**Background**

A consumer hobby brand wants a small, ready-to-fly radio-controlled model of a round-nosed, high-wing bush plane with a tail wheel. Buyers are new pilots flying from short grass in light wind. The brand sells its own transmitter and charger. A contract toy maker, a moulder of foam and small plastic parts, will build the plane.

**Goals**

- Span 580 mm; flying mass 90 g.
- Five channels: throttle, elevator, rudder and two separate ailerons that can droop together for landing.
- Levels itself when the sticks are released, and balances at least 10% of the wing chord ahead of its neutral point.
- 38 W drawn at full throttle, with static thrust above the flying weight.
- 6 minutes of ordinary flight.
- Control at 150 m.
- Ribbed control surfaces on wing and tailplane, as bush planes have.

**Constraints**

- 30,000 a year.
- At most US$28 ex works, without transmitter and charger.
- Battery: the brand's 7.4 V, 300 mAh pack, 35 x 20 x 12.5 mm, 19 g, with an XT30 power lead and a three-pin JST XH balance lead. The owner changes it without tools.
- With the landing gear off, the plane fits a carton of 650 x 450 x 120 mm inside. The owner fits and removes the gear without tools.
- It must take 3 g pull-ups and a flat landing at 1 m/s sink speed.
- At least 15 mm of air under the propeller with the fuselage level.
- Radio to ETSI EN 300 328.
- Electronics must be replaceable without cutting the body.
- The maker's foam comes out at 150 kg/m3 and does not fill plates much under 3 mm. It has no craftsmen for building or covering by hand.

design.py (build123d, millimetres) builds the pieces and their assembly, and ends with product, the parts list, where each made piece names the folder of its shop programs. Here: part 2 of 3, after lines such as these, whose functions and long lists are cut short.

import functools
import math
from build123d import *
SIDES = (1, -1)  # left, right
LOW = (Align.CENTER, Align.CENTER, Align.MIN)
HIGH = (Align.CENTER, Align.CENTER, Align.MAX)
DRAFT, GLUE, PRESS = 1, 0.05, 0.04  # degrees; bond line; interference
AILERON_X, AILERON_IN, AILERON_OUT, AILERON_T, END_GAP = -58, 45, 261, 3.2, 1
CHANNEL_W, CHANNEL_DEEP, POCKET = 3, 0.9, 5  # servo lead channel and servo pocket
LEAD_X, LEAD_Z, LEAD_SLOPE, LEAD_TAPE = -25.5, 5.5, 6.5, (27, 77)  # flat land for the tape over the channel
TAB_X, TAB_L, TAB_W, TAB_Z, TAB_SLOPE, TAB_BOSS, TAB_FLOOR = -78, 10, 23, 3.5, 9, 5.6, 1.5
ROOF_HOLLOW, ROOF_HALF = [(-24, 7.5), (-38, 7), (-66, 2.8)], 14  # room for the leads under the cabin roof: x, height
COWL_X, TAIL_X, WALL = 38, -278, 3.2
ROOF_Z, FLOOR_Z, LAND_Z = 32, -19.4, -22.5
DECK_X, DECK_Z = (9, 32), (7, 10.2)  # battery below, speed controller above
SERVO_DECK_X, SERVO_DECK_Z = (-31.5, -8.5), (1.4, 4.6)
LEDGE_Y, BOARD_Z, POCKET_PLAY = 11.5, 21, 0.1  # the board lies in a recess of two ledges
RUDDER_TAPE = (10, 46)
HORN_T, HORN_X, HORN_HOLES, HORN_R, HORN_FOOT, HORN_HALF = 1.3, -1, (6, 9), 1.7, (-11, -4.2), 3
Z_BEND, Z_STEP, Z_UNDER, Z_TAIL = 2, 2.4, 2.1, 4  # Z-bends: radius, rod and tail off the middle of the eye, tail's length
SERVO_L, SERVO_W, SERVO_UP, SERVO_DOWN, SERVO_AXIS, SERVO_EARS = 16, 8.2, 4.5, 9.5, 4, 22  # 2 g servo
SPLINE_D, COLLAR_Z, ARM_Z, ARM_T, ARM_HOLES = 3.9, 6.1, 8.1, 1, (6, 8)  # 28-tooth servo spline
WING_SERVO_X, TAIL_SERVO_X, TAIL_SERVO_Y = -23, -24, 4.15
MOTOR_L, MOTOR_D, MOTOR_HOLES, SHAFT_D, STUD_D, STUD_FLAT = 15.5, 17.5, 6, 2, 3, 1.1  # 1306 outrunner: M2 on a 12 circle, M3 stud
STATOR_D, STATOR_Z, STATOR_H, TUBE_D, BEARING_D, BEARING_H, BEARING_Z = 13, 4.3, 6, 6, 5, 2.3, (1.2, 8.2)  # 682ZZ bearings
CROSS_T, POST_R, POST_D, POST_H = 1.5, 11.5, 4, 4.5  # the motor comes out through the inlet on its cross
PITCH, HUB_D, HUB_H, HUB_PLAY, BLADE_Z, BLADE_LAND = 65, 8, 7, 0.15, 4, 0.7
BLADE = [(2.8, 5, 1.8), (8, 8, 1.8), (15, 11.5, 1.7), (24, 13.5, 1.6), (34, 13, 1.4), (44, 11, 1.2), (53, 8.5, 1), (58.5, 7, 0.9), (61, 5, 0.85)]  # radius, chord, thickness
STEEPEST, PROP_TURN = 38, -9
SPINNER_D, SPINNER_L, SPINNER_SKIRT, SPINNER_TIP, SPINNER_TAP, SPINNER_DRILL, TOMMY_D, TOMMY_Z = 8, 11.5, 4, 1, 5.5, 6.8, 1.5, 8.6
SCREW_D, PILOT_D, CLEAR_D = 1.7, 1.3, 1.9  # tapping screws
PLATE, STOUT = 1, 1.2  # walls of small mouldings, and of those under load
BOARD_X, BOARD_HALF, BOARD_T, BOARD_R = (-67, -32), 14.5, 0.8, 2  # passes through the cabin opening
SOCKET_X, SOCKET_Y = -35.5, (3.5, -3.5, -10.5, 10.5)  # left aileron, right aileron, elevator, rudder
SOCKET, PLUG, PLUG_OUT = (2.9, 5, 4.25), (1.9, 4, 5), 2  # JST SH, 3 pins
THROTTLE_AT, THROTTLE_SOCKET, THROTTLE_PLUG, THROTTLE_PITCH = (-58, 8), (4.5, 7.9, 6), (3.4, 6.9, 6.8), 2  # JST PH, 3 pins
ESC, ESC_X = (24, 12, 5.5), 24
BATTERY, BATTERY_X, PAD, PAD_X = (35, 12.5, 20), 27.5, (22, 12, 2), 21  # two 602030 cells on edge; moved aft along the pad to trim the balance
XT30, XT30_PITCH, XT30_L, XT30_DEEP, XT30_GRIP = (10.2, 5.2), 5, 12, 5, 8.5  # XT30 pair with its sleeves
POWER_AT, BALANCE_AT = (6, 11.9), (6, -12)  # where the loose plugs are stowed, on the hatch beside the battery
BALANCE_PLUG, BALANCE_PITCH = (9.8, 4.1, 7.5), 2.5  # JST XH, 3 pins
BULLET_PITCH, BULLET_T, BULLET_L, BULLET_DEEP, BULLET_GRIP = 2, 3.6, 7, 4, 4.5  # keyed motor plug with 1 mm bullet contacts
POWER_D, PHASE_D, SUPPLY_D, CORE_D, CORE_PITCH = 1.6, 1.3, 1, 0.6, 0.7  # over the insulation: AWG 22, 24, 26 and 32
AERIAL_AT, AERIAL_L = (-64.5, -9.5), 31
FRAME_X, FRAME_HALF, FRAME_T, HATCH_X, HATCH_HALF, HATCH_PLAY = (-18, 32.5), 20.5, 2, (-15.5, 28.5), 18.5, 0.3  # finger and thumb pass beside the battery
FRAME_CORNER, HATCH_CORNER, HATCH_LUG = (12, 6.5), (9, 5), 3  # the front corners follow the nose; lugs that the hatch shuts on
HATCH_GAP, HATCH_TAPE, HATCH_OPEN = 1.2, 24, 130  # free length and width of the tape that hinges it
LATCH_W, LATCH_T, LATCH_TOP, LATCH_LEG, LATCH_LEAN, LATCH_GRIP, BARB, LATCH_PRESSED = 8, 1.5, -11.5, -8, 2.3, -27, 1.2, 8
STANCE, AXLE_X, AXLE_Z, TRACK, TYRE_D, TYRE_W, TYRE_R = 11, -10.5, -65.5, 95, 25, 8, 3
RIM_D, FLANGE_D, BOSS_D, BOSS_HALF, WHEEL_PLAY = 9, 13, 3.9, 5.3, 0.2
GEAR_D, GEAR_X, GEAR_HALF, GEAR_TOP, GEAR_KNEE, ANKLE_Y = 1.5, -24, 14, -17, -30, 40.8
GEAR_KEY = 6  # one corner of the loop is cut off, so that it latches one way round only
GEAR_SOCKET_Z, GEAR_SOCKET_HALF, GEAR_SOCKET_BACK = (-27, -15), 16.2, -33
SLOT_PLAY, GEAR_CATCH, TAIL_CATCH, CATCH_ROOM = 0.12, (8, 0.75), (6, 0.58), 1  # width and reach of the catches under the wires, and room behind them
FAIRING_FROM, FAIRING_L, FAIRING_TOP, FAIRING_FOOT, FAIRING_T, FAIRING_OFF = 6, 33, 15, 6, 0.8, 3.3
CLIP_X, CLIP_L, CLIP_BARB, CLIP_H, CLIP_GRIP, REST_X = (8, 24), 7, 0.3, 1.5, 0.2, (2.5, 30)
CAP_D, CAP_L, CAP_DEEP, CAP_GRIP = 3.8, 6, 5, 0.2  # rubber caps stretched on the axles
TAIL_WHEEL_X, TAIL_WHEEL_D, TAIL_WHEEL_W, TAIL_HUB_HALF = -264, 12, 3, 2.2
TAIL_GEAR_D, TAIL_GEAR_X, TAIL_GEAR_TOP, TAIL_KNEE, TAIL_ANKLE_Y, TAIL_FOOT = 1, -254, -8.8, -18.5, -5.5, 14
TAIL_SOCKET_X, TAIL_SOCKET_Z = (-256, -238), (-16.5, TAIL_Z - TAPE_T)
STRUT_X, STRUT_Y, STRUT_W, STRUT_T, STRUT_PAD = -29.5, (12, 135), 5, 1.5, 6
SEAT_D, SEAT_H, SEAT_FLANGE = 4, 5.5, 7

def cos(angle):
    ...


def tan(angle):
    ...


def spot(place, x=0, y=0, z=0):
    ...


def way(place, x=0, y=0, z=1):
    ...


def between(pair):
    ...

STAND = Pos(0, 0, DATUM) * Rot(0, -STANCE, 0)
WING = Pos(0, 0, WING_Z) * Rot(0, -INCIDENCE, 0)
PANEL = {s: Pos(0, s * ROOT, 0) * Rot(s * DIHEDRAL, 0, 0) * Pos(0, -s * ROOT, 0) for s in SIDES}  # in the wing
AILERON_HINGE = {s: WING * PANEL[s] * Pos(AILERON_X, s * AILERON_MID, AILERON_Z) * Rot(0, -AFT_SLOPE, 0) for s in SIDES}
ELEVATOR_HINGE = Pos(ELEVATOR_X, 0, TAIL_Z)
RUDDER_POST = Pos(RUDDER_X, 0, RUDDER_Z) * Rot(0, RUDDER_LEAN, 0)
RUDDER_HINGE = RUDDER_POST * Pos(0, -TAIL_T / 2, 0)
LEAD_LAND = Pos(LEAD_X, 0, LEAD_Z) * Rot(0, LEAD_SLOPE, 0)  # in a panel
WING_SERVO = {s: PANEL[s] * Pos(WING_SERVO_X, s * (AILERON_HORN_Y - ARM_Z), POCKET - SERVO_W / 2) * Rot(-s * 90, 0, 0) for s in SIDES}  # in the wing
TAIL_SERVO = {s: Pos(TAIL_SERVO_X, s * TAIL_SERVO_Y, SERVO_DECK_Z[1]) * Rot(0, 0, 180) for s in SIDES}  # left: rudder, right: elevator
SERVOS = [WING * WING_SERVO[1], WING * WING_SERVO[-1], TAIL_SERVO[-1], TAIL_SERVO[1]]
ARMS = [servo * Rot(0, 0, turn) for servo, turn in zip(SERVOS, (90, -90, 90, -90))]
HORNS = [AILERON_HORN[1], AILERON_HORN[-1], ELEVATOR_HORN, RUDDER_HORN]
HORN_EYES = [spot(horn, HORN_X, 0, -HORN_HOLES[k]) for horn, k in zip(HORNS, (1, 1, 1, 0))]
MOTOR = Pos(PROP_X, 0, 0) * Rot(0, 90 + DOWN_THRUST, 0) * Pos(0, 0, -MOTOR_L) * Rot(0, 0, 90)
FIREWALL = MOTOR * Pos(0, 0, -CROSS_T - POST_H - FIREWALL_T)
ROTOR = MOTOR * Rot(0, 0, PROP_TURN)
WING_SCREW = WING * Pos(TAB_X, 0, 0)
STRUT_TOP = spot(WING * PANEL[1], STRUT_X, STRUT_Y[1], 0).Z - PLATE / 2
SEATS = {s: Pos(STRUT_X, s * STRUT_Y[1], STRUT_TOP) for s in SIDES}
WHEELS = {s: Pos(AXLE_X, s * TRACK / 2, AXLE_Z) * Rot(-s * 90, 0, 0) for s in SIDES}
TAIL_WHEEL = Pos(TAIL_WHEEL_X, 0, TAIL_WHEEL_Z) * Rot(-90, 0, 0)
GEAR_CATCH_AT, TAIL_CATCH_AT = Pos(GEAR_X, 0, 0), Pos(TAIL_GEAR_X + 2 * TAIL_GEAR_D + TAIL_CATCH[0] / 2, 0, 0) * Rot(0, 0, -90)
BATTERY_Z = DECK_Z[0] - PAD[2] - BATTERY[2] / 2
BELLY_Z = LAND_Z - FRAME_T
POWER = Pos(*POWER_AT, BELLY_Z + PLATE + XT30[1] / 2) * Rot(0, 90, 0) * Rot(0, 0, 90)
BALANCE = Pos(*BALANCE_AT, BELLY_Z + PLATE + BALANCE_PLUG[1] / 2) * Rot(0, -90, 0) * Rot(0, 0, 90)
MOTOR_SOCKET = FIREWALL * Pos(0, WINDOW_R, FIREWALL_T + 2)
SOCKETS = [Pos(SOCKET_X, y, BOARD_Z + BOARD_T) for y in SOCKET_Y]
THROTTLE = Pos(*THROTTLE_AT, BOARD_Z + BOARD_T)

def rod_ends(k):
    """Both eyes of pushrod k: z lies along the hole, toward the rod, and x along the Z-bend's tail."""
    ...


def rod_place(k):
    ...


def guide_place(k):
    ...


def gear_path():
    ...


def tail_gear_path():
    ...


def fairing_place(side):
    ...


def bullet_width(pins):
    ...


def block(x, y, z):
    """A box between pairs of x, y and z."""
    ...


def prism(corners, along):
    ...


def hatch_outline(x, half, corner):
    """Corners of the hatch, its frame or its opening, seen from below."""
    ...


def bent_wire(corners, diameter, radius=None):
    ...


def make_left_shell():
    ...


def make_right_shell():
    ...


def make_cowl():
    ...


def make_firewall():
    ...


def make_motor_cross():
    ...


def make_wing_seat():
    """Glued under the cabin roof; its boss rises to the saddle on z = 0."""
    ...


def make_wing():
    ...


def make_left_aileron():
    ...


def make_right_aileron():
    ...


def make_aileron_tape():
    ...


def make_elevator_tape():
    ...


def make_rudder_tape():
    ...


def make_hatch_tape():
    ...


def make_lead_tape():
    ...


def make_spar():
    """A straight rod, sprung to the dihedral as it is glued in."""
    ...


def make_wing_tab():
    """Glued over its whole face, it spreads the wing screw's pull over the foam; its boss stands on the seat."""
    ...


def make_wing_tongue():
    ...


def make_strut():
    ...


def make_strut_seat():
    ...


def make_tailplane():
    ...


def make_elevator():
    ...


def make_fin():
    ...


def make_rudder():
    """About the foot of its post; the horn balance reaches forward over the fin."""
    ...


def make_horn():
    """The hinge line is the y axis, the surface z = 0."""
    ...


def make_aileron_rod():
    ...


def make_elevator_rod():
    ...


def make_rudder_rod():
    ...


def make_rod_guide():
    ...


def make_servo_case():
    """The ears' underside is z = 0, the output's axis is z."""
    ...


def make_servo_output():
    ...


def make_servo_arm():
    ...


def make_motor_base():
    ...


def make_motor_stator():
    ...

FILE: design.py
def make_motor_windings():
    with BuildPart() as coils:
        with Locations((0, 0, STATOR_Z + STATOR_H / 2)), PolarLocations(4.65, 9):
            Box(1.9, 2.4, STATOR_H + 1.6)
            Box(1.9, 1.1, STATOR_H, mode=Mode.SUBTRACT)
        with BuildSketch(Plane.XY.offset(STATOR_Z - 1)):  # links between the coils
            Circle(4.4)
            Circle(3.8, mode=Mode.SUBTRACT)
        extrude(amount=0.5)
    return coils.part


def make_motor_magnets():
    with BuildPart() as magnets:
        with BuildSketch(Plane.XY.offset(STATOR_Z)):
            Circle(MOTOR_D / 2 - 0.7)
            RegularPolygon(STATOR_D / 2 + 0.25, 12, major_radius=False, mode=Mode.SUBTRACT)
            with PolarLocations(STATOR_D / 2 + 0.6, 12):
                Rectangle(1.2, 0.4, mode=Mode.SUBTRACT)
        extrude(amount=STATOR_H)
    return magnets.part


def make_motor_bell():
    with BuildPart() as bell:
        with BuildSketch(Plane.XY.offset(STATOR_Z - 1)):
            Circle(MOTOR_D / 2)
            Circle(MOTOR_D / 2 - 0.7, mode=Mode.SUBTRACT)
        extrude(amount=STATOR_H + 2.7)
        with BuildSketch(Plane.XY.offset(STATOR_Z + STATOR_H + 1.7)):  # three spokes
            Circle(MOTOR_D / 2)
            with PolarLocations(5.9, 3):
                Ellipse(1.8, 4.2, mode=Mode.SUBTRACT)
        extrude(amount=1.3)
        with Locations((0, 0, MOTOR_L)):
            Cylinder(SPINNER_D / 2 - 0.2, 2.4, align=HIGH)
            Cylinder(1.45, MOTOR_L - BEARING_Z[1] - BEARING_H, align=HIGH)
            Cylinder(SHAFT_D / 2, MOTOR_L - 0.2, align=HIGH)
            Cylinder(STUD_D / 2, HUB_H + SPINNER_TAP - 1, align=LOW)
        chamfer(bell.edges().group_by(Axis.Z)[-1], 0.3)
        add(block((STUD_FLAT, 2), (-2, 2), (MOTOR_L, MOTOR_L + 2 * HUB_H)), mode=Mode.SUBTRACT)  # flat that drives the propeller
        with BuildSketch(Plane.XY.offset(BEARING_Z[0] - 0.45)):  # groove for the clip
            Circle(SHAFT_D)
            Circle(0.75, mode=Mode.SUBTRACT)
        extrude(amount=0.45, mode=Mode.SUBTRACT)
    return bell.part


def ring(outer, inner, height):
    with BuildPart() as part:
        Cylinder(outer / 2, height, align=LOW)
        Hole(inner / 2)
    return part.part


def make_bearing_outer():
    return ring(BEARING_D, 3.3, BEARING_H)


def make_bearing_inner():
    return ring(3.2, SHAFT_D, BEARING_H)


def make_motor_clip():
    with BuildPart() as clip:
        add(ring(3.1, 1.5, 0.4))
        Box(2, 1.2, 1, align=(Align.MIN, Align.CENTER, Align.CENTER), mode=Mode.SUBTRACT)
    return clip.part


def blade_angle(radius):
    return min(math.degrees(math.atan(PITCH / (2 * math.pi * radius))), STEEPEST)


def blade_section(radius, chord, thickness):
    """Cambered in front, flat behind, with blunt edges; the blade lies along y and turns right-handed about z."""
    angle = blade_angle(radius)
    half = chord / 2 * cos(angle)
    at = lambda u, lift: Vector(u * half, radius, BLADE_Z - u * half * tan(angle) + lift)
    land, crest = BLADE_LAND / 2, thickness / cos(angle) - BLADE_LAND
    face = [at(-1, land), at(-0.7, land + 0.7 * crest), at(-0.2, land + crest), at(0.4, land + 0.7 * crest), at(1, land)]
    corners = [face[-1], at(1, -land), at(-1, -land), face[0]]
    return Face(Wire([Edge.make_spline(face, parameters=[0, 0.3, 0.8, 1.4, 2]), *(Edge.make_line(a, b) for a, b in zip(corners, corners[1:]))]))


def make_propeller():
    with BuildPart() as prop:
        blade = loft([blade_section(*row) for row in BLADE])
        add(Rot(0, 0, 180) * blade)
        Cone(HUB_D / 2 + HUB_H * tan(DRAFT), HUB_D / 2, HUB_H, align=LOW)
        with BuildSketch():
            Circle((STUD_D + HUB_PLAY) / 2)
            with Locations((STUD_FLAT + HUB_PLAY / 2 + 1, 0)):
                Rectangle(2, 4, mode=Mode.SUBTRACT)
        extrude(amount=HUB_H, mode=Mode.SUBTRACT)
    return prop.part


OGIVE_R = ((SPINNER_L - SPINNER_SKIRT) ** 2 + (SPINNER_D / 2 - SPINNER_TIP) ** 2) / (SPINNER_D - 2 * SPINNER_TIP)


def make_spinner():
    """The propeller's M3 nut, tightened with a pin through its nose; of steel, for the aircraft's balance."""
    tap_drill = 2.5
    with BuildPart() as spinner:
        with BuildSketch(Plane.XZ):
            with BuildLine():
                Polyline((SPINNER_TIP, SPINNER_L), (0, SPINNER_L), (0, SPINNER_DRILL + tap_drill / 2 / tan(59)), (tap_drill / 2, SPINNER_DRILL), (tap_drill / 2, SPINNER_TAP),
                         (STUD_D / 2, SPINNER_TAP), (STUD_D / 2, 0), (SPINNER_D / 2, 0), (SPINNER_D / 2, SPINNER_SKIRT))
                RadiusArc((SPINNER_D / 2, SPINNER_SKIRT), (SPINNER_TIP, SPINNER_L), -OGIVE_R)
            make_face()
        revolve(axis=Axis.Z)
        with Locations(Pos(0, 0, TOMMY_Z) * Rot(90, 0, 0)):
            Hole(TOMMY_D / 2)
    return spinner.part


def pan_screw(diameter, length, head, height, point):
    with BuildPart() as screw:
        Cylinder(head / 2, height, align=LOW)
        fillet(screw.edges().group_by(Axis.Z)[-1], height / 2)
        Cylinder(diameter / 2, length - point[0], align=HIGH)
        with Locations((0, 0, -length)):
            Cone(point[1] / 2, diameter / 2, point[0], align=LOW)
        with Locations((0, 0, height)):
            for turn in (0, 90):
                Box(head / 2, head / 8, height, rotation=(0, 0, turn), mode=Mode.SUBTRACT)
    return screw.part


def make_motor_screw():
    return pan_screw(2, 4, 4, 1.6, (0.24, 1.5))


def make_tapping_screw():
    return pan_screw(SCREW_D, 6, 3.2, 1.4, (1.36, 0.3))


# ---------------------------------------------------------------- electrics

def make_control_board():
    with BuildPart() as board:
        with BuildSketch():
            with Locations((between(BOARD_X), 0)):
                RectangleRounded(BOARD_X[1] - BOARD_X[0], 2 * BOARD_HALF, BOARD_R)
        extrude(amount=BOARD_T)
    return board.part


def header(body, plug):
    with BuildPart() as socket:
        Box(*body, align=LOW)
        with Locations((0, 0, body[2] + PLUG_OUT)):
            Box(plug[0], plug[1] - PRESS, plug[2], align=HIGH, mode=Mode.SUBTRACT)
        with Locations((plug[0] / 2, 0, body[2])):  # keyway
            Box(0.5, 1, 3, align=HIGH, mode=Mode.SUBTRACT)
    return socket.part


def header_plug(body, plug):
    with BuildPart() as housing:
        with Locations((0, 0, body[2] + PLUG_OUT)):
            Box(*plug, align=HIGH)
            Box(plug[0] + 0.6, body[1], 0.8, align=HIGH)
        with Locations((plug[0] / 2, 0, body[2])):
            Box(0.4, 0.9, 2.8, align=HIGH)
    return housing.part


def make_board_socket():
    return header(SOCKET, PLUG)


def make_lead_plug():
    return header_plug(SOCKET, PLUG)


def make_throttle_socket():
    return header(THROTTLE_SOCKET, THROTTLE_PLUG)


def make_throttle_plug():
    return header_plug(THROTTLE_SOCKET, THROTTLE_PLUG)


def make_balance_plug():
    """Its leads leave at the top."""
    with BuildPart() as plug:
        Box(*BALANCE_PLUG, align=HIGH)
        with Locations((0, 0, -BALANCE_PLUG[2])), GridLocations(BALANCE_PITCH, 0, 3, 1):
            Box(0.9, 0.9, 4, align=LOW, mode=Mode.SUBTRACT)
    return plug.part


def bullet_socket(pins):
    """Its mouth is z = 0 and faces up."""
    with BuildPart() as socket:
        Box(bullet_width(pins), BULLET_T, BULLET_L, align=HIGH)
        Box(bullet_width(pins) - 1.2 - PRESS, BULLET_T - 1.2, BULLET_DEEP, align=HIGH, mode=Mode.SUBTRACT)
        with Locations((0, BULLET_T / 2, 0)):  # keyway
            Box(1.6, 2, BULLET_DEEP, align=HIGH, mode=Mode.SUBTRACT)
    return socket.part


def bullet_plug(pins):
    with BuildPart() as plug:
        Box(bullet_width(pins), BULLET_T, BULLET_GRIP, align=LOW)
        Box(bullet_width(pins) - 1.2, BULLET_T - 1.2, BULLET_DEEP, align=HIGH)
        with Locations((0, BULLET_T / 2 - 0.6, 0)):
            Box(1.4, 1, BULLET_DEEP - 0.5, align=HIGH)
    return plug.part


def xt30_outline(inset):
    """Keyed by two cut corners."""
    x, y, key = XT30[0] / 2 - inset, XT30[1] / 2 - inset, 1.4
    return [(-x, -y), (x - key, -y), (x, key - y), (x, y - key), (x - key, y), (-x, y)]


def make_power_socket():
    """The shrouded half, on the speed controller's leads. Its mouth is z = 0 and faces up."""
    with BuildPart() as socket:
        with BuildSketch():
            Polygon(*xt30_outline(0), align=None)
        extrude(amount=-XT30_L)
        with BuildSketch():
            Polygon(*xt30_outline(0.6 + PRESS / 2), align=None)
        extrude(amount=-XT30_DEEP, mode=Mode.SUBTRACT)
    return socket.part


def make_power_plug():
    with BuildPart() as plug:
        with BuildSketch():
            Polygon(*xt30_outline(0), align=None)
        extrude(amount=XT30_GRIP)
        with BuildSketch():
            Polygon(*xt30_outline(0.6), align=None)
        extrude(amount=-XT30_DEEP)
    return plug.part


def make_motor_socket():
    return bullet_socket(3)


def make_motor_plug():
    return bullet_plug(3)


def sleeved(sizes, radius):
    with BuildPart() as pack:
        Box(*sizes)
        fillet(pack.edges().filter_by(Axis.X), radius)
    return pack.part


def make_speed_controller():
    return sleeved(ESC, 1)


def make_battery():
    return sleeved(BATTERY, 1.5)


def make_battery_pad():
    with BuildPart() as pad:
        Box(*PAD, align=HIGH)
    return pad.part


# ---------------------------------------------------------------- battery hatch

LATCH_X, HATCH_FRONT = HATCH_X[0] + HATCH_PLAY, HATCH_X[1] - HATCH_GAP
HATCH_HINGE = Pos(HATCH_FRONT + HATCH_GAP / 2, 0, BELLY_Z)


def make_hatch_frame():
    with BuildPart() as frame:
        with BuildSketch(Plane.XY.offset(BELLY_Z)) as ring_outline:
            Polygon(*hatch_outline(FRAME_X, FRAME_HALF, FRAME_CORNER), align=None)
            Polygon(*hatch_outline(HATCH_X, HATCH_HALF, HATCH_CORNER), align=None, mode=Mode.SUBTRACT)
            fillet(ring_outline.vertices(), 1)
        extrude(amount=FRAME_T)
        with Locations(*[(HATCH_X[0] + HATCH_LUG / 2 - 0.5, s * (HATCH_HALF - HATCH_LUG / 2 + 0.5), LAND_Z) for s in SIDES]):
            Box(HATCH_LUG + 1, HATCH_LUG + 1, FRAME_T - PLATE, align=HIGH)
    return frame.part


def latch_outline():
    """A sprung V with a barb over the frame's rear bar, and a grip that the step of the belly guards."""
    hook, top, t = LAND_Z + HATCH_PLAY, LATCH_TOP, LATCH_T
    knee = LATCH_X + LATCH_LEAN
    return [(LATCH_LEG, BELLY_Z), (LATCH_LEG - 0.2, top), (knee, top), (LATCH_X + 0.4, hook + 2.2), (LATCH_X - BARB, hook + 0.3), (LATCH_X - BARB, hook), (LATCH_X, hook),
            (LATCH_X, LATCH_GRIP), (LATCH_X + t, LATCH_GRIP), (LATCH_X + t + 0.1, hook), (knee + t - 0.15, top - t), (LATCH_LEG - 0.2 - t, top - t), (LATCH_LEG - t, BELLY_Z)]


def make_hatch():
    half, rail = HATCH_HALF - HATCH_PLAY, (HATCH_X[0] + HATCH_LUG + 1, HATCH_FRONT - HATCH_CORNER[0] - 1)
    with BuildPart() as hatch:
        with BuildSketch(Plane.XY.offset(BELLY_Z)) as lid:
            Polygon(*hatch_outline((LATCH_X, HATCH_FRONT), half, HATCH_CORNER), align=None)
            fillet(lid.vertices(), 1)
            with Locations((LATCH_LEG - LATCH_T, 0)):
                Rectangle(10, LATCH_W + 2.4, align=(Align.MAX, Align.CENTER), mode=Mode.SUBTRACT)
        extrude(amount=PLATE)
        add([block(rail, (s * (half - PLATE), s * half), (BELLY_Z, BELLY_Z + FRAME_T + PLATE)) for s in SIDES])  # stiffening rails
        add(prism([(x, -LATCH_W / 2, z) for x, z in latch_outline()], (0, LATCH_W, 0)))
    return hatch.part


# ---------------------------------------------------------------- landing gear

def catch_tip(wire, bar, catch):
    """Where the barb of a catch ends, under a wire whose axis runs along y at the height bar; its ramp touches the wire at 45 degrees."""
    x = catch[1] - wire / 2 - SLOT_PLAY / 2
    return x, bar - wire / 2 * math.sqrt(2) - x


def wire_catch(wire, bar, root, catch):
    """The window in a socket's rear wall and roof, and the sprung tongue that stands in it."""
    face, half, (x, z) = -(wire + SLOT_PLAY) / 2, catch[0] / 2, catch_tip(wire, bar, catch)
    window = block((face - 2 * STOUT, -face), (-half - 1, half + 1), (root, bar + 5))
    outline = [(face - 0.1, root), (face, z - 1.5), (x, z - 0.1), (x, z), (face, z + x - face), (face, bar), (face - PLATE, bar), (face - PLATE - 0.15, root)]
    return window, prism([(u, -half, w) for u, w in outline], (0, 2 * half, 0))


def key_corner(offset):
    """All that lies beyond the cut corner of the main gear's loop, so far from the wire's axis."""
    y, z = -GEAR_HALF, GEAR_TOP - GEAR_KEY + offset * math.sqrt(2)
    return prism([(GEAR_X - 5, y + u, z + w) for u, w in ((-5, -5), (15, 15), (-5, 15))], (10, 0, 0))


def gear_slot(width, depth):
    with BuildPart() as slot:
        with BuildSketch(Plane.XY.offset(GEAR_SOCKET_Z[0])):
            with Locations((GEAR_X, 0)):
                Rectangle(width, 2 * GEAR_HALF + width)
        extrude(amount=depth, taper=DRAFT / 2)
        add(key_corner(GEAR_D / 2 + SLOT_PLAY), mode=Mode.SUBTRACT)
    return slot.part


def make_gear_socket():
    """A slot with a catch for the loop of the main gear, and behind it the bosses for the struts."""
    mouth, top = GEAR_SOCKET_Z
    depth = GEAR_TOP + GEAR_D / 2 - mouth
    width = GEAR_D + SLOT_PLAY + 2 * depth * tan(DRAFT / 2)
    slot, (window, tongue) = gear_slot(width, depth), wire_catch(GEAR_D, GEAR_TOP, mouth + STOUT, GEAR_CATCH)
    with BuildPart() as socket:
        with BuildSketch(Plane.XY.offset(mouth)):
            with Locations((GEAR_X, 0)):
                Rectangle(width + 2 * STOUT, 2 * GEAR_SOCKET_HALF)
        extrude(amount=top - mouth, taper=DRAFT / 2)
        add(key_corner(GEAR_D / 2 + SLOT_PLAY + STOUT), mode=Mode.SUBTRACT)
        add(block((GEAR_SOCKET_BACK, GEAR_X), (-GEAR_SOCKET_HALF, GEAR_SOCKET_HALF), (mouth, mouth + STOUT)))
        with Locations(*[(STRUT_X, s * STRUT_Y[0], mouth) for s in SIDES]):
            Cone(SEAT_D / 2, SEAT_D / 2 - SEAT_H * tan(DRAFT), SEAT_H, align=LOW)
        with Locations(*[Pos(STRUT_X, s * STRUT_Y[0], mouth) * Rot(180, 0, 0) for s in SIDES]):
            CounterSinkHole(PILOT_D / 2, SCREW_D / 2 + 0.1, SEAT_H, 90)
        add(slot, mode=Mode.SUBTRACT)
        add(GEAR_CATCH_AT * window, mode=Mode.SUBTRACT)
        add(GEAR_CATCH_AT * tongue)
    return socket.part


def make_main_gear():
    return bent_wire(gear_path(), GEAR_D)


CLIP_HALF = (GEAR_D - CLIP_GRIP) / 2
CLIP_ROOT = CLIP_HALF + FAIRING_OFF * tan(DRAFT)
CLIP_LEDGE = math.sqrt((GEAR_D / 2) ** 2 - (GEAR_D / 2 - CLIP_BARB) ** 2)


def make_gear_fairing():
    """Along the leg on x. The wire lies on two rests, under two pairs of hooks that are moulded through windows."""
    tip, back = GEAR_D / 2 - CLIP_BARB, CLIP_HALF + FAIRING_T
    with BuildPart() as fairing:
        with BuildSketch(Plane.XY.offset(-FAIRING_OFF)) as blade:
            Polygon((0, -FAIRING_TOP / 2), (FAIRING_L, -FAIRING_FOOT / 2), (FAIRING_L, FAIRING_FOOT / 2), (0, FAIRING_TOP / 2), align=None)
            fillet(blade.vertices(), 2)
            with Locations(*[(x, 0) for x in CLIP_X]):
                Rectangle(CLIP_L, 2 * CLIP_ROOT, mode=Mode.SUBTRACT)
        extrude(amount=-FAIRING_T)
        with BuildSketch(*[Plane.YZ.offset(x) for x in CLIP_X]):
            Polygon((CLIP_ROOT, -FAIRING_OFF), (back + 0.1, -FAIRING_OFF), (back, CLIP_H), (CLIP_HALF + 0.1, CLIP_H), (tip, CLIP_LEDGE + 0.1), (tip, CLIP_LEDGE),
                    (CLIP_HALF, CLIP_LEDGE), (CLIP_HALF, 0), align=None)
            mirror(about=Plane.YZ)
        extrude(amount=CLIP_L / 2, both=True)
        with Locations(*[(x, 0, -FAIRING_OFF) for x in REST_X]):
            Box(FAIRING_T, 2 * back, FAIRING_OFF - GEAR_D / 2, align=LOW)
    return fairing.part


def make_wheel_hub():
    with BuildPart() as hub:
        with BuildSketch(Plane.XZ):
            bore, rim, face = (GEAR_D + WHEEL_PLAY) / 2, RIM_D / 2, TYRE_W / 2
            Polygon((bore + 2 * BOSS_HALF * tan(DRAFT / 2), -BOSS_HALF), (BOSS_D / 2, -BOSS_HALF), (BOSS_D / 2 + 0.15, face), (rim - PLATE - 0.1, face), (rim - PLATE, -face), (rim - 0.1, -face), (rim, face),
                    (FLANGE_D / 2, face), (FLANGE_D / 2, face + 0.6), (FLANGE_D / 2 - 0.5, face + PLATE), (BOSS_D / 2 + 0.3, face + PLATE), (BOSS_D / 2, BOSS_HALF), (bore, BOSS_HALF), align=None)
        revolve(axis=Axis.Z)
    return hub.part


def make_tyre():
    with BuildPart() as tyre:
        Cylinder(TYRE_D / 2, TYRE_W)
        fillet(tyre.edges().filter_by(GeomType.CIRCLE), TYRE_R)
        Hole(RIM_D / 2)
    return tyre.part


def wheel_cap(wire):
    with BuildPart() as cap:
        Cone(CAP_D / 2, CAP_D / 2 - CAP_L * tan(DRAFT), CAP_L, align=LOW)
        fillet(cap.edges().group_by(Axis.Z)[-1], 0.8)
        with Locations(Rot(180, 0, 0)):
            CounterSinkHole((wire - CAP_GRIP) / 2, wire / 2 + 0.2, CAP_DEEP, 90)
    return cap.part


def make_wheel_cap():
    return wheel_cap(GEAR_D)


def make_tail_cap():
    return wheel_cap(TAIL_GEAR_D)


def make_tail_socket():
    mouth, top = TAIL_SOCKET_Z
    depth = TAIL_GEAR_TOP + TAIL_GEAR_D / 2 - mouth
    slot = TAIL_GEAR_D + SLOT_PLAY + 2 * depth * tan(DRAFT / 2)
    window, tongue = wire_catch(TAIL_GEAR_D, TAIL_GEAR_TOP, mouth + STOUT, TAIL_CATCH)
    with BuildPart() as socket:
        with BuildSketch(Plane.XY.offset(mouth)):
            with Locations((between(TAIL_SOCKET_X), 0)):
                Rectangle(TAIL_SOCKET_X[1] - TAIL_SOCKET_X[0], slot + 2 * STOUT)
        extrude(amount=top - mouth, taper=DRAFT / 2)
        with BuildSketch(Plane.XY.offset(mouth)):
            with Locations((TAIL_GEAR_X + (TAIL_FOOT - TAIL_GEAR_D / 2) / 2, 0)):
                Rectangle(TAIL_FOOT + slot - TAIL_GEAR_D / 2, slot)
        extrude(amount=depth, taper=DRAFT / 2, mode=Mode.SUBTRACT)
        add(TAIL_CATCH_AT * window, mode=Mode.SUBTRACT)
        add(TAIL_CATCH_AT * tongue)
    return socket.part


def make_tail_gear():
    return bent_wire(tail_gear_path(), TAIL_GEAR_D)


def make_tail_wheel():
    with BuildPart() as wheel:
        Cylinder(TAIL_WHEEL_D / 2, TAIL_WHEEL_W)
        fillet(wheel.edges().filter_by(GeomType.CIRCLE), 1.2)
        with BuildSketch(*[Plane(origin=(0, 0, s * TAIL_WHEEL_W / 2), z_dir=(0, 0, s)) for s in SIDES]):
            Circle(TAIL_WHEEL_D / 2 - 2)
        extrude(amount=-0.8, mode=Mode.SUBTRACT)
        Cylinder(BOSS_D / 2, 2 * TAIL_HUB_HALF)
        Hole((TAIL_GEAR_D + WHEEL_PLAY) / 2)
    return wheel.part


if __name__ == "__main__":
    left_shell, right_shell, wing = make_left_shell(), make_right_shell(), make_wing()
    left_aileron, right_aileron, tailplane, elevator, fin, rudder = make_left_aileron(), make_right_aileron(), make_tailplane(), make_elevator(), make_fin(), make_rudder()
    horn, aileron_rod, rod_guide, aileron_tape, lead_tape = make_horn(), make_aileron_rod(), make_rod_guide(), make_aileron_tape(), make_lead_tape()
    servo_case, servo_output, servo_arm = make_servo_case(), make_servo_output(), make_servo_arm()
    bearing_outer, bearing_inner, motor_screw, tapping_screw = make_bearing_outer(), make_bearing_inner(), make_motor_screw(), make_tapping_screw()
    board_socket, lead_plug, strut, strut_seat = make_board_socket(), make_lead_plug(), make_strut(), make_strut_seat()
    gear_fairing, wheel_hub, tyre, wheel_cap_piece = make_gear_fairing(), make_wheel_hub(), make_tyre(), make_wheel_cap()
    CORNERS, FLIP = [Rot(0, 0, 45 + 90 * k) for k in range(4)], Rot(180, 0, 0)
    assembly = Compound(children=[
        STAND * left_shell,  # Left shell-1
        STAND * right_shell,  # Right shell-1
        STAND * Pos(COWL_X, 0, 0) * Rot(0, 90, 0) * make_cowl(),  # Cowl-1
        STAND * FIREWALL * make_firewall(),  # Firewall-1
        STAND * MOTOR * make_motor_cross(),  # Motor cross-1
        STAND * MOTOR * make_motor_base(),  # Motor base-1
        STAND * MOTOR * make_motor_stator(),  # Motor stator-1
        STAND * MOTOR * make_motor_windings(),  # Motor windings-1
        STAND * ROTOR * make_motor_bell(),  # Motor bell-1
        STAND * ROTOR * make_motor_magnets(),  # Motor magnets-1
        STAND * ROTOR * Pos(0, 0, BEARING_Z[0] - 0.42) * make_motor_clip(),  # Motor clip-1
        *[STAND * MOTOR * Pos(0, 0, z) * bearing_outer for z in BEARING_Z],  # Motor bearing outer
        *[STAND * MOTOR * Pos(0, 0, z) * bearing_inner for z in BEARING_Z],  # Motor bearing inner
        *[STAND * MOTOR * turn * Pos(MOTOR_HOLES, 0, -CROSS_T) * FLIP * motor_screw for turn in CORNERS],  # Motor screw
        *[STAND * MOTOR * turn * Pos(POST_R, 0, 0) * tapping_screw for turn in CORNERS],  # Mount screw
        STAND * ROTOR * Pos(0, 0, MOTOR_L) * make_propeller(),  # Propeller-1
        STAND * ROTOR * Pos(0, 0, MOTOR_L + HUB_H) * make_spinner(),  # Spinner-1
        STAND * WING * wing,  # Wing-1
        STAND * WING * make_spar(),  # Spar-1
        STAND * WING * make_wing_tongue(),  # Wing tongue-1
        STAND * WING_SCREW * make_wing_tab(),  # Wing tab-1
        STAND * WING_SCREW * make_wing_seat(),  # Wing seat-1
        STAND * WING_SCREW * Pos(0, 0, TAB_FLOOR) * tapping_screw,  # Wing screw-1
        STAND * AILERON_HINGE[1] * left_aileron,  # Left aileron-1
        STAND * AILERON_HINGE[-1] * right_aileron,  # Right aileron-1
        *[STAND * AILERON_HINGE[s] * aileron_tape for s in SIDES],  # Aileron tape
        *[STAND * WING * PANEL[s] * LEAD_LAND * Pos(0, s * between(LEAD_TAPE), 0) * FLIP * lead_tape for s in SIDES],  # Lead tape
        *[STAND * Pos(STRUT_X, 0, 0) * Rot(0, 0, 90 - 90 * s) * strut for s in SIDES],  # Strut
        *[STAND * SEATS[s] * strut_seat for s in SIDES],  # Strut seat
        *[STAND * Pos(STRUT_X, s * y, z - STRUT_T) * FLIP * tapping_screw for s in SIDES for y, z in zip(STRUT_Y, (GEAR_SOCKET_Z[0], STRUT_TOP))],  # Strut screw
        STAND * tailplane,  # Tailplane-1
        STAND * elevator,  # Elevator-1
        STAND * ELEVATOR_HINGE * FLIP * make_elevator_tape(),  # Elevator tape-1
        STAND * fin,  # Fin-1
        STAND * RUDDER_POST * rudder,  # Rudder-1
        STAND * RUDDER_HINGE * Pos(0, 0, between(RUDDER_TAPE)) * Rot(90, 0, 0) * make_rudder_tape(),  # Rudder tape-1
        *[STAND * place * horn for place in HORNS],  # Horn
        *[STAND * place * servo_case for place in SERVOS],  # Servo case
        *[STAND * place * servo_output for place in ARMS],  # Servo output
        *[STAND * place * servo_arm for place in ARMS],  # Servo arm
        *[STAND * rod_place(k) * aileron_rod for k in (0, 1)],  # Aileron rod
        STAND * make_elevator_rod(),  # Elevator rod-1
        STAND * make_rudder_rod(),  # Rudder rod-1
        *[STAND * guide_place(k) * rod_guide for k in (2, 3)],  # Rod guide
        STAND * Pos(0, 0, BOARD_Z) * make_control_board(),  # Control board-1
        *[STAND * place * board_socket for place in SOCKETS],  # Board socket
        *[STAND * place * lead_plug for place in SOCKETS],  # Lead plug
        STAND * THROTTLE * make_throttle_socket(),  # Throttle socket-1
        STAND * THROTTLE * make_throttle_plug(),  # Throttle plug-1
        STAND * Pos(ESC_X, 0, DECK_Z[1] + ESC[2] / 2) * make_speed_controller(),  # Speed controller-1
        STAND * POWER * make_power_socket(),  # Power socket-1
        STAND * POWER * make_power_plug(),  # Power plug-1
        STAND * BALANCE * make_balance_plug(),  # Balance plug-1
        STAND * MOTOR_SOCKET * make_motor_socket(),  # Motor socket-1
        STAND * MOTOR_SOCKET * make_motor_plug(),  # Motor plug-1
        STAND * Pos(PAD_X, 0, DECK_Z[0]) * make_battery_pad(),  # Battery pad-1
        STAND * Pos(BATTERY_X, 0, BATTERY_Z) * make_battery(),  # Battery-1
        STAND * make_hatch_frame(),  # Hatch frame-1
        STAND * make_hatch(),  # Hatch-1
        STAND * HATCH_HINGE * FLIP * make_hatch_tape(),  # Hatch tape-1
        STAND * make_gear_socket(),  # Gear socket-1
        STAND * make_main_gear(),  # Main gear-1
        *[STAND * fairing_place(s) * gear_fairing for s in SIDES],  # Gear fairing
        *[STAND * WHEELS[s] * wheel_hub for s in SIDES],  # Wheel hub
        *[STAND * WHEELS[s] * tyre for s in SIDES],  # Tyre
        *[STAND * WHEELS[s] * Pos(0, 0, BOSS_HALF + WHEEL_PLAY) * wheel_cap_piece for s in SIDES],  # Wheel cap
        STAND * make_tail_socket(),  # Tail socket-1
        STAND * make_tail_gear(),  # Tail gear-1
        STAND * TAIL_WHEEL * make_tail_wheel(),  # Tail wheel-1
        STAND * TAIL_WHEEL * Pos(0, 0, TAIL_HUB_HALF + WHEEL_PLAY) * make_tail_cap(),  # Tail cap-1
    ])

    def at(place, x=0, y=0, z=0):
        return list(spot(STAND * place, x, y, z))

    def along(place, x=0, y=0, z=1):
        return list(way(STAND * place, x, y, z))

    def copies(name, count):
        return [f"{name}-{k + 1}" for k in range(count)]

    def made(folder, material, finish, **more):
        return {"folder": folder, "material": material, "finish": finish, **more}

    def foam(folder):
        return made(folder, "foam", "#f4f2ec plastic")

    def bought(name, material, finish, grams, **more):
        return {"bought": name, "material": material, "finish": finish, "grams": grams, **more}

    def thread(male, d, pitch, start, end):
        return {"male": male, "d": d, "pitch": pitch, "from": list(start), "to": list(end)}

    def lead(d, finish, *points):
        return {"d": d, "finish": finish, "through": [["airframe", at(Pos(p)), along(Pos(), *Vector(to).normalized())] for p, to in points]}

    def ribbon(*points, d=CORE_D, pitch=CORE_PITCH, colours=("brown plastic", "red plastic", "orange plastic")):
        """Ground, supply and signal, or other cores, side by side; each point has its heading and the way across."""
        return [lead(d, colour, *[(Vector(p) + Vector(across) * (k - (len(colours) - 1) / 2) * pitch, to) for p, to, across in points]) for k, colour in enumerate(colours)]

    def hinge(name, body, place, axis, span=None, on="airframe", **more):
        return {"name": name, "type": "hinge", "on": on, "moves": body, "at": at(place), "axis": along(place, *axis), **({"range": span} if span else {}), **more}

    def put(names, side=None, travel=30):
        return {"put": [names] if isinstance(names, str) else names, **({"from": side, "travel": travel} if side else {})}

    def servo(k):
        return [f"Servo case-{k}", f"Servo output-{k}", f"Servo arm-{k}"]

    def hooked(name, end, sense):
        """Over the tail of a Z-bend, and a quarter turn round its bend; sense is 1 if the rod moves, -1 if the eye does."""
        bend, out = (Z_UNDER, 0, 0), along(end, *(Z if sense > 0 else X))
        return {"put": [name], "turn": {"at": at(end, *bend), "axis": along(end, *Y), "angle": 90 * sense}, "from": out, "travel": 10}

    def link(k):
        """Servo, pushrod and horn are hooked together on the bench."""
        front, back = rod_ends(k)
        return {"group": f"{SURFACES[k]} link", "steps": [put(servo(k + 1)), hooked(RODS[k], front, 1), hooked(f"Horn-{k + 1}", back, -1)]}

    def moved(name, *moves, place=Pos()):
        return {"put": [name], "path": [along(place, *move) for move in moves]}

    X, Y, Z, BACK, RIGHT, DOWN = (1, 0, 0), (0, 1, 0), (0, 0, 1), (-1, 0, 0), (0, -1, 0), (0, 0, -1)
    AHEAD, ABOVE, BELOW, PORT, STARBOARD = (along(Pos(), *v) for v in (X, Z, DOWN, Y, RIGHT))
    OUTRUNNER = "brushless outrunner motor 1306, 3100 KV, 7.4 V 6 A, M3 stud"
    SERVO = "hobby servo sub-micro 2 g, plastic gears, 5 V, 0.034 N m"
    TAPPING = {"bought": "TAPPING 1.7x6"}
    SURFACES = ["left aileron", "right aileron", "elevator", "rudder"]
    RODS = ["Aileron rod-1", "Aileron rod-2", "Elevator rod-1", "Rudder rod-1"]
    THROWS, STALL, SLEW = (20, 20, 25, 25), 0.034, 800  # degrees each way; the servo's N m and degrees a second
    LEVERS = [(AILERON_T + HORN_HOLES[1]) / ARM_HOLES[1]] * 2 + [HORN_HOLES[1] / ARM_HOLES[1], HORN_HOLES[0] / ARM_HOLES[0]]
    PLUG_Z, ESC_Z = BOARD_Z + BOARD_T + SOCKET[2] + PLUG_OUT, DECK_Z[1] + ESC[2] / 2
    ESC_BACK, ESC_FRONT, PACK_BACK = ESC_X - ESC[0] / 2, ESC_X + ESC[0] / 2, BATTERY_X - BATTERY[0] / 2
    THROTTLE_Z, SERVO_LEAD = THROTTLE_SOCKET[2] + PLUG_OUT, (LEAD_X - WING_SERVO_X, 0, -SERVO_DOWN)
    PHASES = [(1, "red plastic"), (0, "yellow plastic"), (-1, "black plastic")]
    POLES = dict(d=POWER_D, pitch=POWER_D + 0.1, colours=("black plastic", "red plastic"))
    POLE_PITCH = (0, XT30_PITCH / POLES["pitch"], 0)
    SHELLS = ["Left shell-1", "Right shell-1"]

    product = {
        "name": "XK A600 DHC-2 Beaver radio-controlled bush plane, 580 mm",
        "yearly": 30000,
        "balances": True,
        "pieces": {
            "Left shell": foam("left_shell"),
            "Right shell": foam("right_shell"),
            "Wing": foam("wing"),
            "Left aileron": foam("left_aileron"),
            "Right aileron": foam("right_aileron"),
            "Tailplane": foam("tailplane"),
            "Elevator": foam("elevator"),
            "Fin": foam("fin"),
            "Rudder": foam("rudder"),
            "Cowl": made("cowl", "PS", "#f57c14 plastic"),
            "Firewall": made("firewall", "ABS", "white plastic"),
            "Motor cross": made("motor_cross", "PA6-GF30", "black plastic"),
            "Propeller": made("propeller", "PA6", "black plastic"),
            "Spinner": made("spinner", "free-cutting steel 11SMnPb30", "zinc steel", threads=[thread(False, STUD_D, 0.5, (0, 0, 0), (0, 0, SPINNER_TAP))]),
            "Wing tongue": made("wing_tongue", "ABS", "white plastic"),
            "Wing tab": made("wing_tab", "ABS", "black plastic"),
            "Wing seat": made("wing_seat", "ABS", "white plastic"),
            "Aileron tape": made("aileron_tape", "PET", "#f4f2ec plastic", flexible=True),
            "Elevator tape": made("elevator_tape", "PET", "#f4f2ec plastic", flexible=True),
            "Rudder tape": made("rudder_tape", "PET", "#f4f2ec plastic", flexible=True),
            "Hatch tape": made("hatch_tape", "PET", "#f4f2ec plastic", flexible=True),
            "Lead tape": made("lead_tape", "PET", "#f4f2ec plastic", flexible=True),
            "Strut": made("strut", "PA6", "white plastic"),
            "Strut seat": made("strut_seat", "ABS", "white plastic"),
            "Horn": made("horn", "ABS", "white plastic"),
            "Aileron rod": made("aileron_rod", "spring steel", "steel"),
            "Elevator rod": made("elevator_rod", "spring steel", "steel", flexible=True),
            "Rudder rod": made("rudder_rod", "spring steel", "steel", flexible=True),
            "Rod guide": made("rod_guide", "ABS", "white plastic"),
            "Control board": made("control_board", "FR4", "blue plastic"),
            "Hatch frame": made("hatch_frame", "ABS", "white plastic"),
            "Hatch": made("hatch", "PA6", "white plastic"),
            "Gear socket": made("gear_socket", "ABS", "white plastic"),
            "Main gear": made("main_gear", "spring steel", "steel"),
            "Gear fairing": made("gear_fairing", "PP", "white plastic", flexible=True),
            "Wheel hub": made("wheel_hub", "ABS", "dark grey plastic"),
            "Tyre": made("tyre", "foam", "black rubber"),
            "Wheel cap": made("wheel_cap", "TPE", "black rubber"),
            "Tail socket": made("tail_socket", "ABS", "white plastic"),
            "Tail gear": made("tail_gear", "spring steel", "steel"),
            "Tail wheel": made("tail_wheel", "PP", "black plastic"),
            "Tail cap": made("tail_cap", "TPE", "black rubber"),
            "Motor base": bought(OUTRUNNER, "aluminium", "black anodised", 1.2, threads=[thread(False, 2, 0.4, spot(t, MOTOR_HOLES), spot(t, MOTOR_HOLES, 0, 2.6)) for t in CORNERS]),
            "Motor stator": bought(OUTRUNNER, "silicon steel", "steel", 2.4),
            "Motor windings": bought(OUTRUNNER, "copper", "copper", 1.3),
            "Motor bell": bought(OUTRUNNER, "aluminium and steel", "black anodised", 3, threads=[thread(True, STUD_D, 0.5, (0, 0, MOTOR_L + HUB_H - 1), (0, 0, MOTOR_L + HUB_H + SPINNER_TAP - 1))]),
            "Motor magnets": bought(OUTRUNNER, "neodymium", "nickel", 2),
            "Motor clip": bought(OUTRUNNER, "spring steel", "steel", 0.02),
            "Motor bearing outer": bought(OUTRUNNER, "bearing steel", "steel", 0.12),
            "Motor bearing inner": bought(OUTRUNNER, "bearing steel", "steel", 0.07),
            "Servo case": bought(SERVO, "ABS", "black plastic", 2),
            "Servo output": bought(SERVO, "acetal", "white plastic", 0.1),
            "Servo arm": bought(SERVO, "acetal", "white plastic", 0.1),
            "Speed controller": bought("brushless speed controller 10 A, 7.4 V, sleeved, with a short-circuit-proof 5 V 2 A regulator (BEC), stall and over-temperature protection and cut-off at 3.0 V a cell", "FR4 in PVC sleeve", "blue plastic", 5),
            "Battery": bought("lithium polymer flight battery pack 2S, 7.4 V, 300 mAh, 30C, with XT30 power lead and JST XH balance lead", "lithium polymer cells", "silver plastic", 19),
            "Battery pad": bought("self-adhesive hook-and-loop pad 22 x 12", "nylon fabric", "black fabric", 0.2),
            "Power socket": bought("XT30 wire socket, shrouded pins, 15 A", "PA6", "yellow plastic", 0.7),
            "Power plug": bought("XT30 plug, 15 A", "PA6", "yellow plastic", 0.8),
            "Balance plug": bought("JST XH plug, 3 pins, for the balancing charger", "PA6", "white plastic", 0.25),
            "Motor socket": bought("keyed wire socket, three 1 mm bullet contacts, 9 A", "PA6", "white plastic", 0.35),
            "Motor plug": bought("keyed plug, three 1 mm bullet contacts, 9 A", "PA6", "white plastic", 0.35),
            "Board socket": bought("JST SH board socket BM03B, 3 pins, 1 A", "PA6", "beige plastic", 0.08),
            "Lead plug": bought("JST SH plug, 3 pins, 1 A", "PA6", "white plastic", 0.05),
            "Throttle socket": bought("JST PH board socket B3B, 3 pins, 2 A", "PA6", "beige plastic", 0.15),
            "Throttle plug": bought("JST PH plug, 3 pins, 2 A", "PA6", "white plastic", 0.12),
            "Spar": bought("pultruded carbon rod 1.5 x 340", "carbon fibre", "black plastic", 0.9),
            "Motor screw": {"bought": "ISO7045 M2x4"},
            "Mount screw": TAPPING,
            "Strut screw": TAPPING,
            "Wing screw": {**TAPPING, "finish": "blackened steel"},
        },
        "bodies": {
            "airframe": SHELLS,
            "propeller": ["Motor bell-1", "Motor magnets-1", "Motor clip-1", *copies("Motor bearing inner", 2), "Propeller-1", "Spinner-1"],
            **{name: [f"{name.capitalize()}-1", f"Horn-{k + 1}"] for k, name in enumerate(SURFACES)},
            **{f"{name} arm": servo(k + 1)[1:] for k, name in enumerate(SURFACES)},
            **{f"{name} rod": [rod] for name, rod in zip(SURFACES, RODS)},
            "left wheel": ["Wheel hub-1", "Tyre-1"],
            "right wheel": ["Wheel hub-2", "Tyre-2"],
            "tail wheel": ["Tail wheel-1"],
            "hatch": ["Hatch-1"],
        },
        "joins": [
            [*SHELLS, "glue"],
            *[[name, shell, "glue"] for shell in SHELLS for name in ("Firewall-1", "Cowl-1", "Wing seat-1", "Gear socket-1", "Tail socket-1", "Hatch frame-1", "Tailplane-1", "Fin-1",
                                                                    "Control board-1", "Speed controller-1", "Battery pad-1")],
            *[[name, "Right shell-1", "glue"] for name in ("Rod guide-1", "Rod guide-2", "Servo case-3")], ["Rod guide-2", "Left shell-1", "glue"], ["Servo case-4", "Left shell-1", "glue"],
            *[[name, "Wing-1", "glue"] for name in ("Spar-1", "Wing tongue-1", "Wing tab-1", "Servo case-1", "Servo case-2", *copies("Strut seat", 2), *copies("Lead tape", 2), *copies("Aileron tape", 2))],
            ["Aileron tape-1", "Left aileron-1", "glue"], ["Aileron tape-2", "Right aileron-1", "glue"],
            ["Elevator tape-1", "Tailplane-1", "glue"], ["Elevator tape-1", "Elevator-1", "glue"],
            ["Rudder tape-1", "Fin-1", "glue"], ["Rudder tape-1", "Rudder-1", "glue"],
            *[[f"Horn-{k + 1}", f"{name.capitalize()}-1", "glue"] for k, name in enumerate(SURFACES)],
            *[[name, "Control board-1", "solder"] for name in (*copies("Board socket", 4), "Throttle socket-1")],
            *[[plug, socket, "press"] for plug, socket in zip(copies("Lead plug", 4), copies("Board socket", 4))], ["Throttle plug-1", "Throttle socket-1", "press"],
            ["Hatch tape-1", "Hatch frame-1", "glue"], ["Hatch tape-1", "Hatch-1", "glue"],
            ["Power plug-1", "Power socket-1", "press"], ["Motor plug-1", "Motor socket-1", "press"],  # all plugs are held by their sprung contacts and pull out by hand
            ["Motor socket-1", "Firewall-1", "glue"],  # peelable, so that the speed controller can come out
            ["Battery-1", "Battery pad-1", "glue"],  # hook and loop, which peels apart
            ["Main gear-1", "Gear socket-1", "snap"],
            ["Tail gear-1", "Tail socket-1", "snap"], ["Tail cap-1", "Tail gear-1", "press"],
            *[join for k in (1, 2) for join in ([f"Gear fairing-{k}", "Main gear-1", "snap"], [f"Wheel cap-{k}", "Main gear-1", "press"], [f"Tyre-{k}", f"Wheel hub-{k}", "glue"])],
        ],
        "joints": [
            hinge("propeller", "propeller", MOTOR, Z),
            hinge("left aileron", "left aileron", AILERON_HINGE[1], Y, [-THROWS[0], THROWS[0]], flexes="Aileron tape-1"),
            hinge("right aileron", "right aileron", AILERON_HINGE[-1], Y, [-THROWS[1], THROWS[1]], flexes="Aileron tape-2"),
            hinge("elevator", "elevator", ELEVATOR_HINGE, Y, [-THROWS[2], THROWS[2]], flexes="Elevator tape-1"),
            hinge("rudder", "rudder", RUDDER_HINGE, Z, [-THROWS[3], THROWS[3]], flexes="Rudder tape-1"),
            *[hinge(f"{name} servo", f"{name} arm", ARMS[k] * Pos(0, 0, COLLAR_Z), Z) for k, name in enumerate(SURFACES)],
            *[hinge(f"{name} rod", f"{name} rod", rod_place(k), Z, on=f"{name} arm", type="hinge" if k < 2 else "ball") for k, name in enumerate(SURFACES)],
            hinge("left wheel", "left wheel", Pos(spot(WHEELS[1])), Y),
            hinge("right wheel", "right wheel", Pos(spot(WHEELS[-1])), Y),
            hinge("tail wheel", "tail wheel", TAIL_WHEEL, Z),
            # The tape has no stop, and lets the hatch fold further than it need open
            hinge("hatch", "hatch", HATCH_HINGE, RIGHT, [0, HATCH_OPEN], after={"latch": LATCH_PRESSED}, flexes="Hatch tape-1"),
        ],
        "limbs": [{"name": "latch", "of": "Hatch-1", "box": [[LATCH_X - 2, -LATCH_W / 2 - 0.5, LATCH_GRIP - 1], [LATCH_X + LATCH_LEAN + LATCH_T, LATCH_W / 2 + 0.5, LATCH_TOP - 1]],
                   "at": at(Pos(LATCH_X + LATCH_LEAN, 0, LATCH_TOP - 1)), "axis": STARBOARD, "range": [0, LATCH_PRESSED]}],
        "stops": [{"joint": "hatch", "at": 0, "between": ["Hatch-1", "Hatch frame-1"]}],
        "loops": [{"between": [f"{name} rod", name], "at": at(Pos(HORN_EYES[k])), "axis": along(HORNS[k], *Y), **({"type": "ball"} if k >= 2 else {})} for k, name in enumerate(SURFACES)],
        "drives": [
            {"joint": "propeller", "by": ["Motor base-1", "Motor bell-1"], "rated": 0.014, "peak": 0.017, "speed": 90000},
            *[{"joint": name, "by": servo(k + 1)[:2], "rated": round(STALL * lever / 3, 3), "peak": round(STALL * lever, 3), "speed": round(SLEW / lever)}
              for k, (name, lever) in enumerate(zip(SURFACES, LEVERS))],
        ],
        "rolls": {"along": [1, 0, 0], "wheels": [["left wheel", "Tyre-1"], ["right wheel", "Tyre-2"], ["tail wheel", "Tail wheel-1"]]},
        # Pack rail, 7.4 V, 5.1 A at full throttle and 6.5 A with all servos stalled: battery (9 A), XT30 pair (the only isolator; it is drawn out of the hatch on its leads), AWG 22, speed controller (10 A).
        # The pack's two bare cells are guarded by the speed controller in flight, and by the charger through the balance lead.
        # Three AWG 24 phase leads and the motor plug feed the motor, which is commutated without sensors and switched off when it stalls.
        # Servo rail, 5 V, 1.4 A at most: the speed controller's regulator, limited at its source; the AWG 26 throttle lead brings it to the board and takes the throttle pulse back.
        # All five sockets carry signal, 5 V and ground in one order. A three-core lead goes to each of the four servos (0.35 A stalled), whose potentiometers are their encoders.
        # Logic rail, 3.3 V, 0.1 A: processor, six-axis inertial sensor and 2.4 GHz radio with its open-ended quarter-wave aerial. The motor stops when the radio link is lost.
        "cables": [
            *ribbon(((PACK_BACK, 2, BATTERY_Z + 5), BACK, Z), ((PACK_BACK - 6, 8, BATTERY_Z + 5), Y, Z), ((PACK_BACK, 13, BATTERY_Z + 4), X, (0, 0.7, 0.7)), ((18, 12, -6), (1, 0, -0.6), Y),
                    ((23.5, POWER_AT[1] - 1, -14), DOWN, Y), (spot(POWER, 0, 0, XT30_GRIP), BACK, POLE_PITCH), **POLES),
            *ribbon(((PACK_BACK, -2, BATTERY_Z + 5), BACK, Z), ((PACK_BACK - 6, -7, BATTERY_Z + 4), (0, -1, -0.3), Z), ((PACK_BACK - 11, -12, BATTERY_Z - 3), (-0.6, 0, -1), Y),
                    ((-4, BALANCE_AT[1], -17), (0.3, 0, -1), Y), (spot(BALANCE), X, (0, BALANCE_PITCH / SUPPLY_D, 0)), d=SUPPLY_D, pitch=SUPPLY_D, colours=("black plastic", "blue plastic", "red plastic")),
            *ribbon(((ESC_BACK, 3, ESC_Z), BACK, Y), ((-3, 5, ESC_Z + 6), BACK, Y), ((-6.5, 11, ESC_Z - 3), (0.2, 0.3, -1), Y), ((-4, 14.5, -2), (-0.3, 0, -1), Y),
                    ((-14, POWER_AT[1] + 0.5, -13), DOWN, Y), (spot(POWER, 0, 0, -XT30_L), X, POLE_PITCH), **POLES),  # with slack to hang out of the hatch
            *[lead(PHASE_D, colour, (spot(MOTOR, -MOTOR_HOLES - 3, -1.35 * k, 1.4), way(MOTOR, *BACK)), (spot(MOTOR, -16.5 - 1.4 * k, 8, 2), way(MOTOR, *Y)),
                   (spot(MOTOR, -7.5, 19.8 + 0.9 * k, 3.5 - 1.1 * k), way(MOTOR, *X)), (spot(MOTOR, 1.7 * k, 15, 2.5), way(MOTOR, 0, -1, -0.7)),
                   (spot(MOTOR_SOCKET, BULLET_PITCH * k, 0, BULLET_GRIP), way(MOTOR, *DOWN))) for k, colour in PHASES],
            *[lead(PHASE_D, colour, (spot(MOTOR_SOCKET, BULLET_PITCH * k, 0, -BULLET_L), way(MOTOR, *DOWN)), ((ESC_FRONT, BULLET_PITCH * k, ESC_Z), BACK)) for k, colour in PHASES],
            *ribbon(((ESC_BACK, -3, ESC_Z), BACK, Y), ((-12, -1, 24), (-1, 0.2, 0.4), Y), ((-30, 6.5, 29), (-1, 0.1, 0.4), Y), ((-42, 8, 33), BACK, Y), (spot(THROTTLE, 4, 0, THROTTLE_Z + 4), BACK, Y),
                    (spot(THROTTLE, 0, 0, THROTTLE_Z), DOWN, (0, THROTTLE_PITCH / SUPPLY_D, 0)), d=SUPPLY_D, pitch=SUPPLY_D),
            *[core for s, y in zip((-1, 1), SOCKET_Y[2:]) for core in ribbon(
                (spot(TAIL_SERVO[s], *SERVO_LEAD), DOWN, Y), (spot(TAIL_SERVO[s], *SERVO_LEAD) + Vector(-4, 0, -3), BACK, Y), ((SERVO_DECK_X[0] - 5, s * 2.5, 0), Z, Y),
                ((SERVO_DECK_X[0] - 2, s * 2.5, 15), (0.5, 0, 1), Y), ((BOARD_X[1] + 4, s * 5, BOARD_Z), (0, s * 0.5, 1), Y), ((BOARD_X[1] + 2, y, PLUG_Z), Z, Y), ((BOARD_X[1] - 0.8, y, PLUG_Z + 2.5), BACK, Y), ((SOCKET_X, y, PLUG_Z), DOWN, Y))],
            *[core for s, y in zip(SIDES, SOCKET_Y) for core in ribbon(
                (spot(WING * WING_SERVO[s], *SERVO_LEAD), (0, -s, 0), (s, 0, 0)), *[(spot(WING * PANEL[s], LEAD_X, s * v, LEAD_Z + CHANNEL_DEEP - CORE_D / 2 - GLUE), (0, -s, 0), (s, 0, 0)) for v in (LEAD_TAPE[1], ROOF_HALF + 1)],
                (spot(WING, LEAD_X - 6, s * 9, 4.5), BACK, Y), (spot(WING, -56, s * 3, 1.5), BACK, Y), ((-62, s * 2, 32), DOWN, Y), ((-56, s * 2, 28), X, Y),
                ((SOCKET_X - 4, y, PLUG_Z + 4), X, Y), ((SOCKET_X, y, PLUG_Z), DOWN, Y))],  # with slack to lift the wing
            lead(CORE_D, "grey plastic", ((*AERIAL_AT, BOARD_Z + BOARD_T), Z), ((AERIAL_AT[0] - 3, AERIAL_AT[1], BOARD_Z + 4), BACK), ((AERIAL_AT[0] - AERIAL_L + 2, AERIAL_AT[1], BOARD_Z + 4), BACK)),
        ],
        "order": [
            put("Right shell-1"),
            link(2), put("@elevator link", PORT, 50),
            link(3), put("@rudder link", PORT, 50),
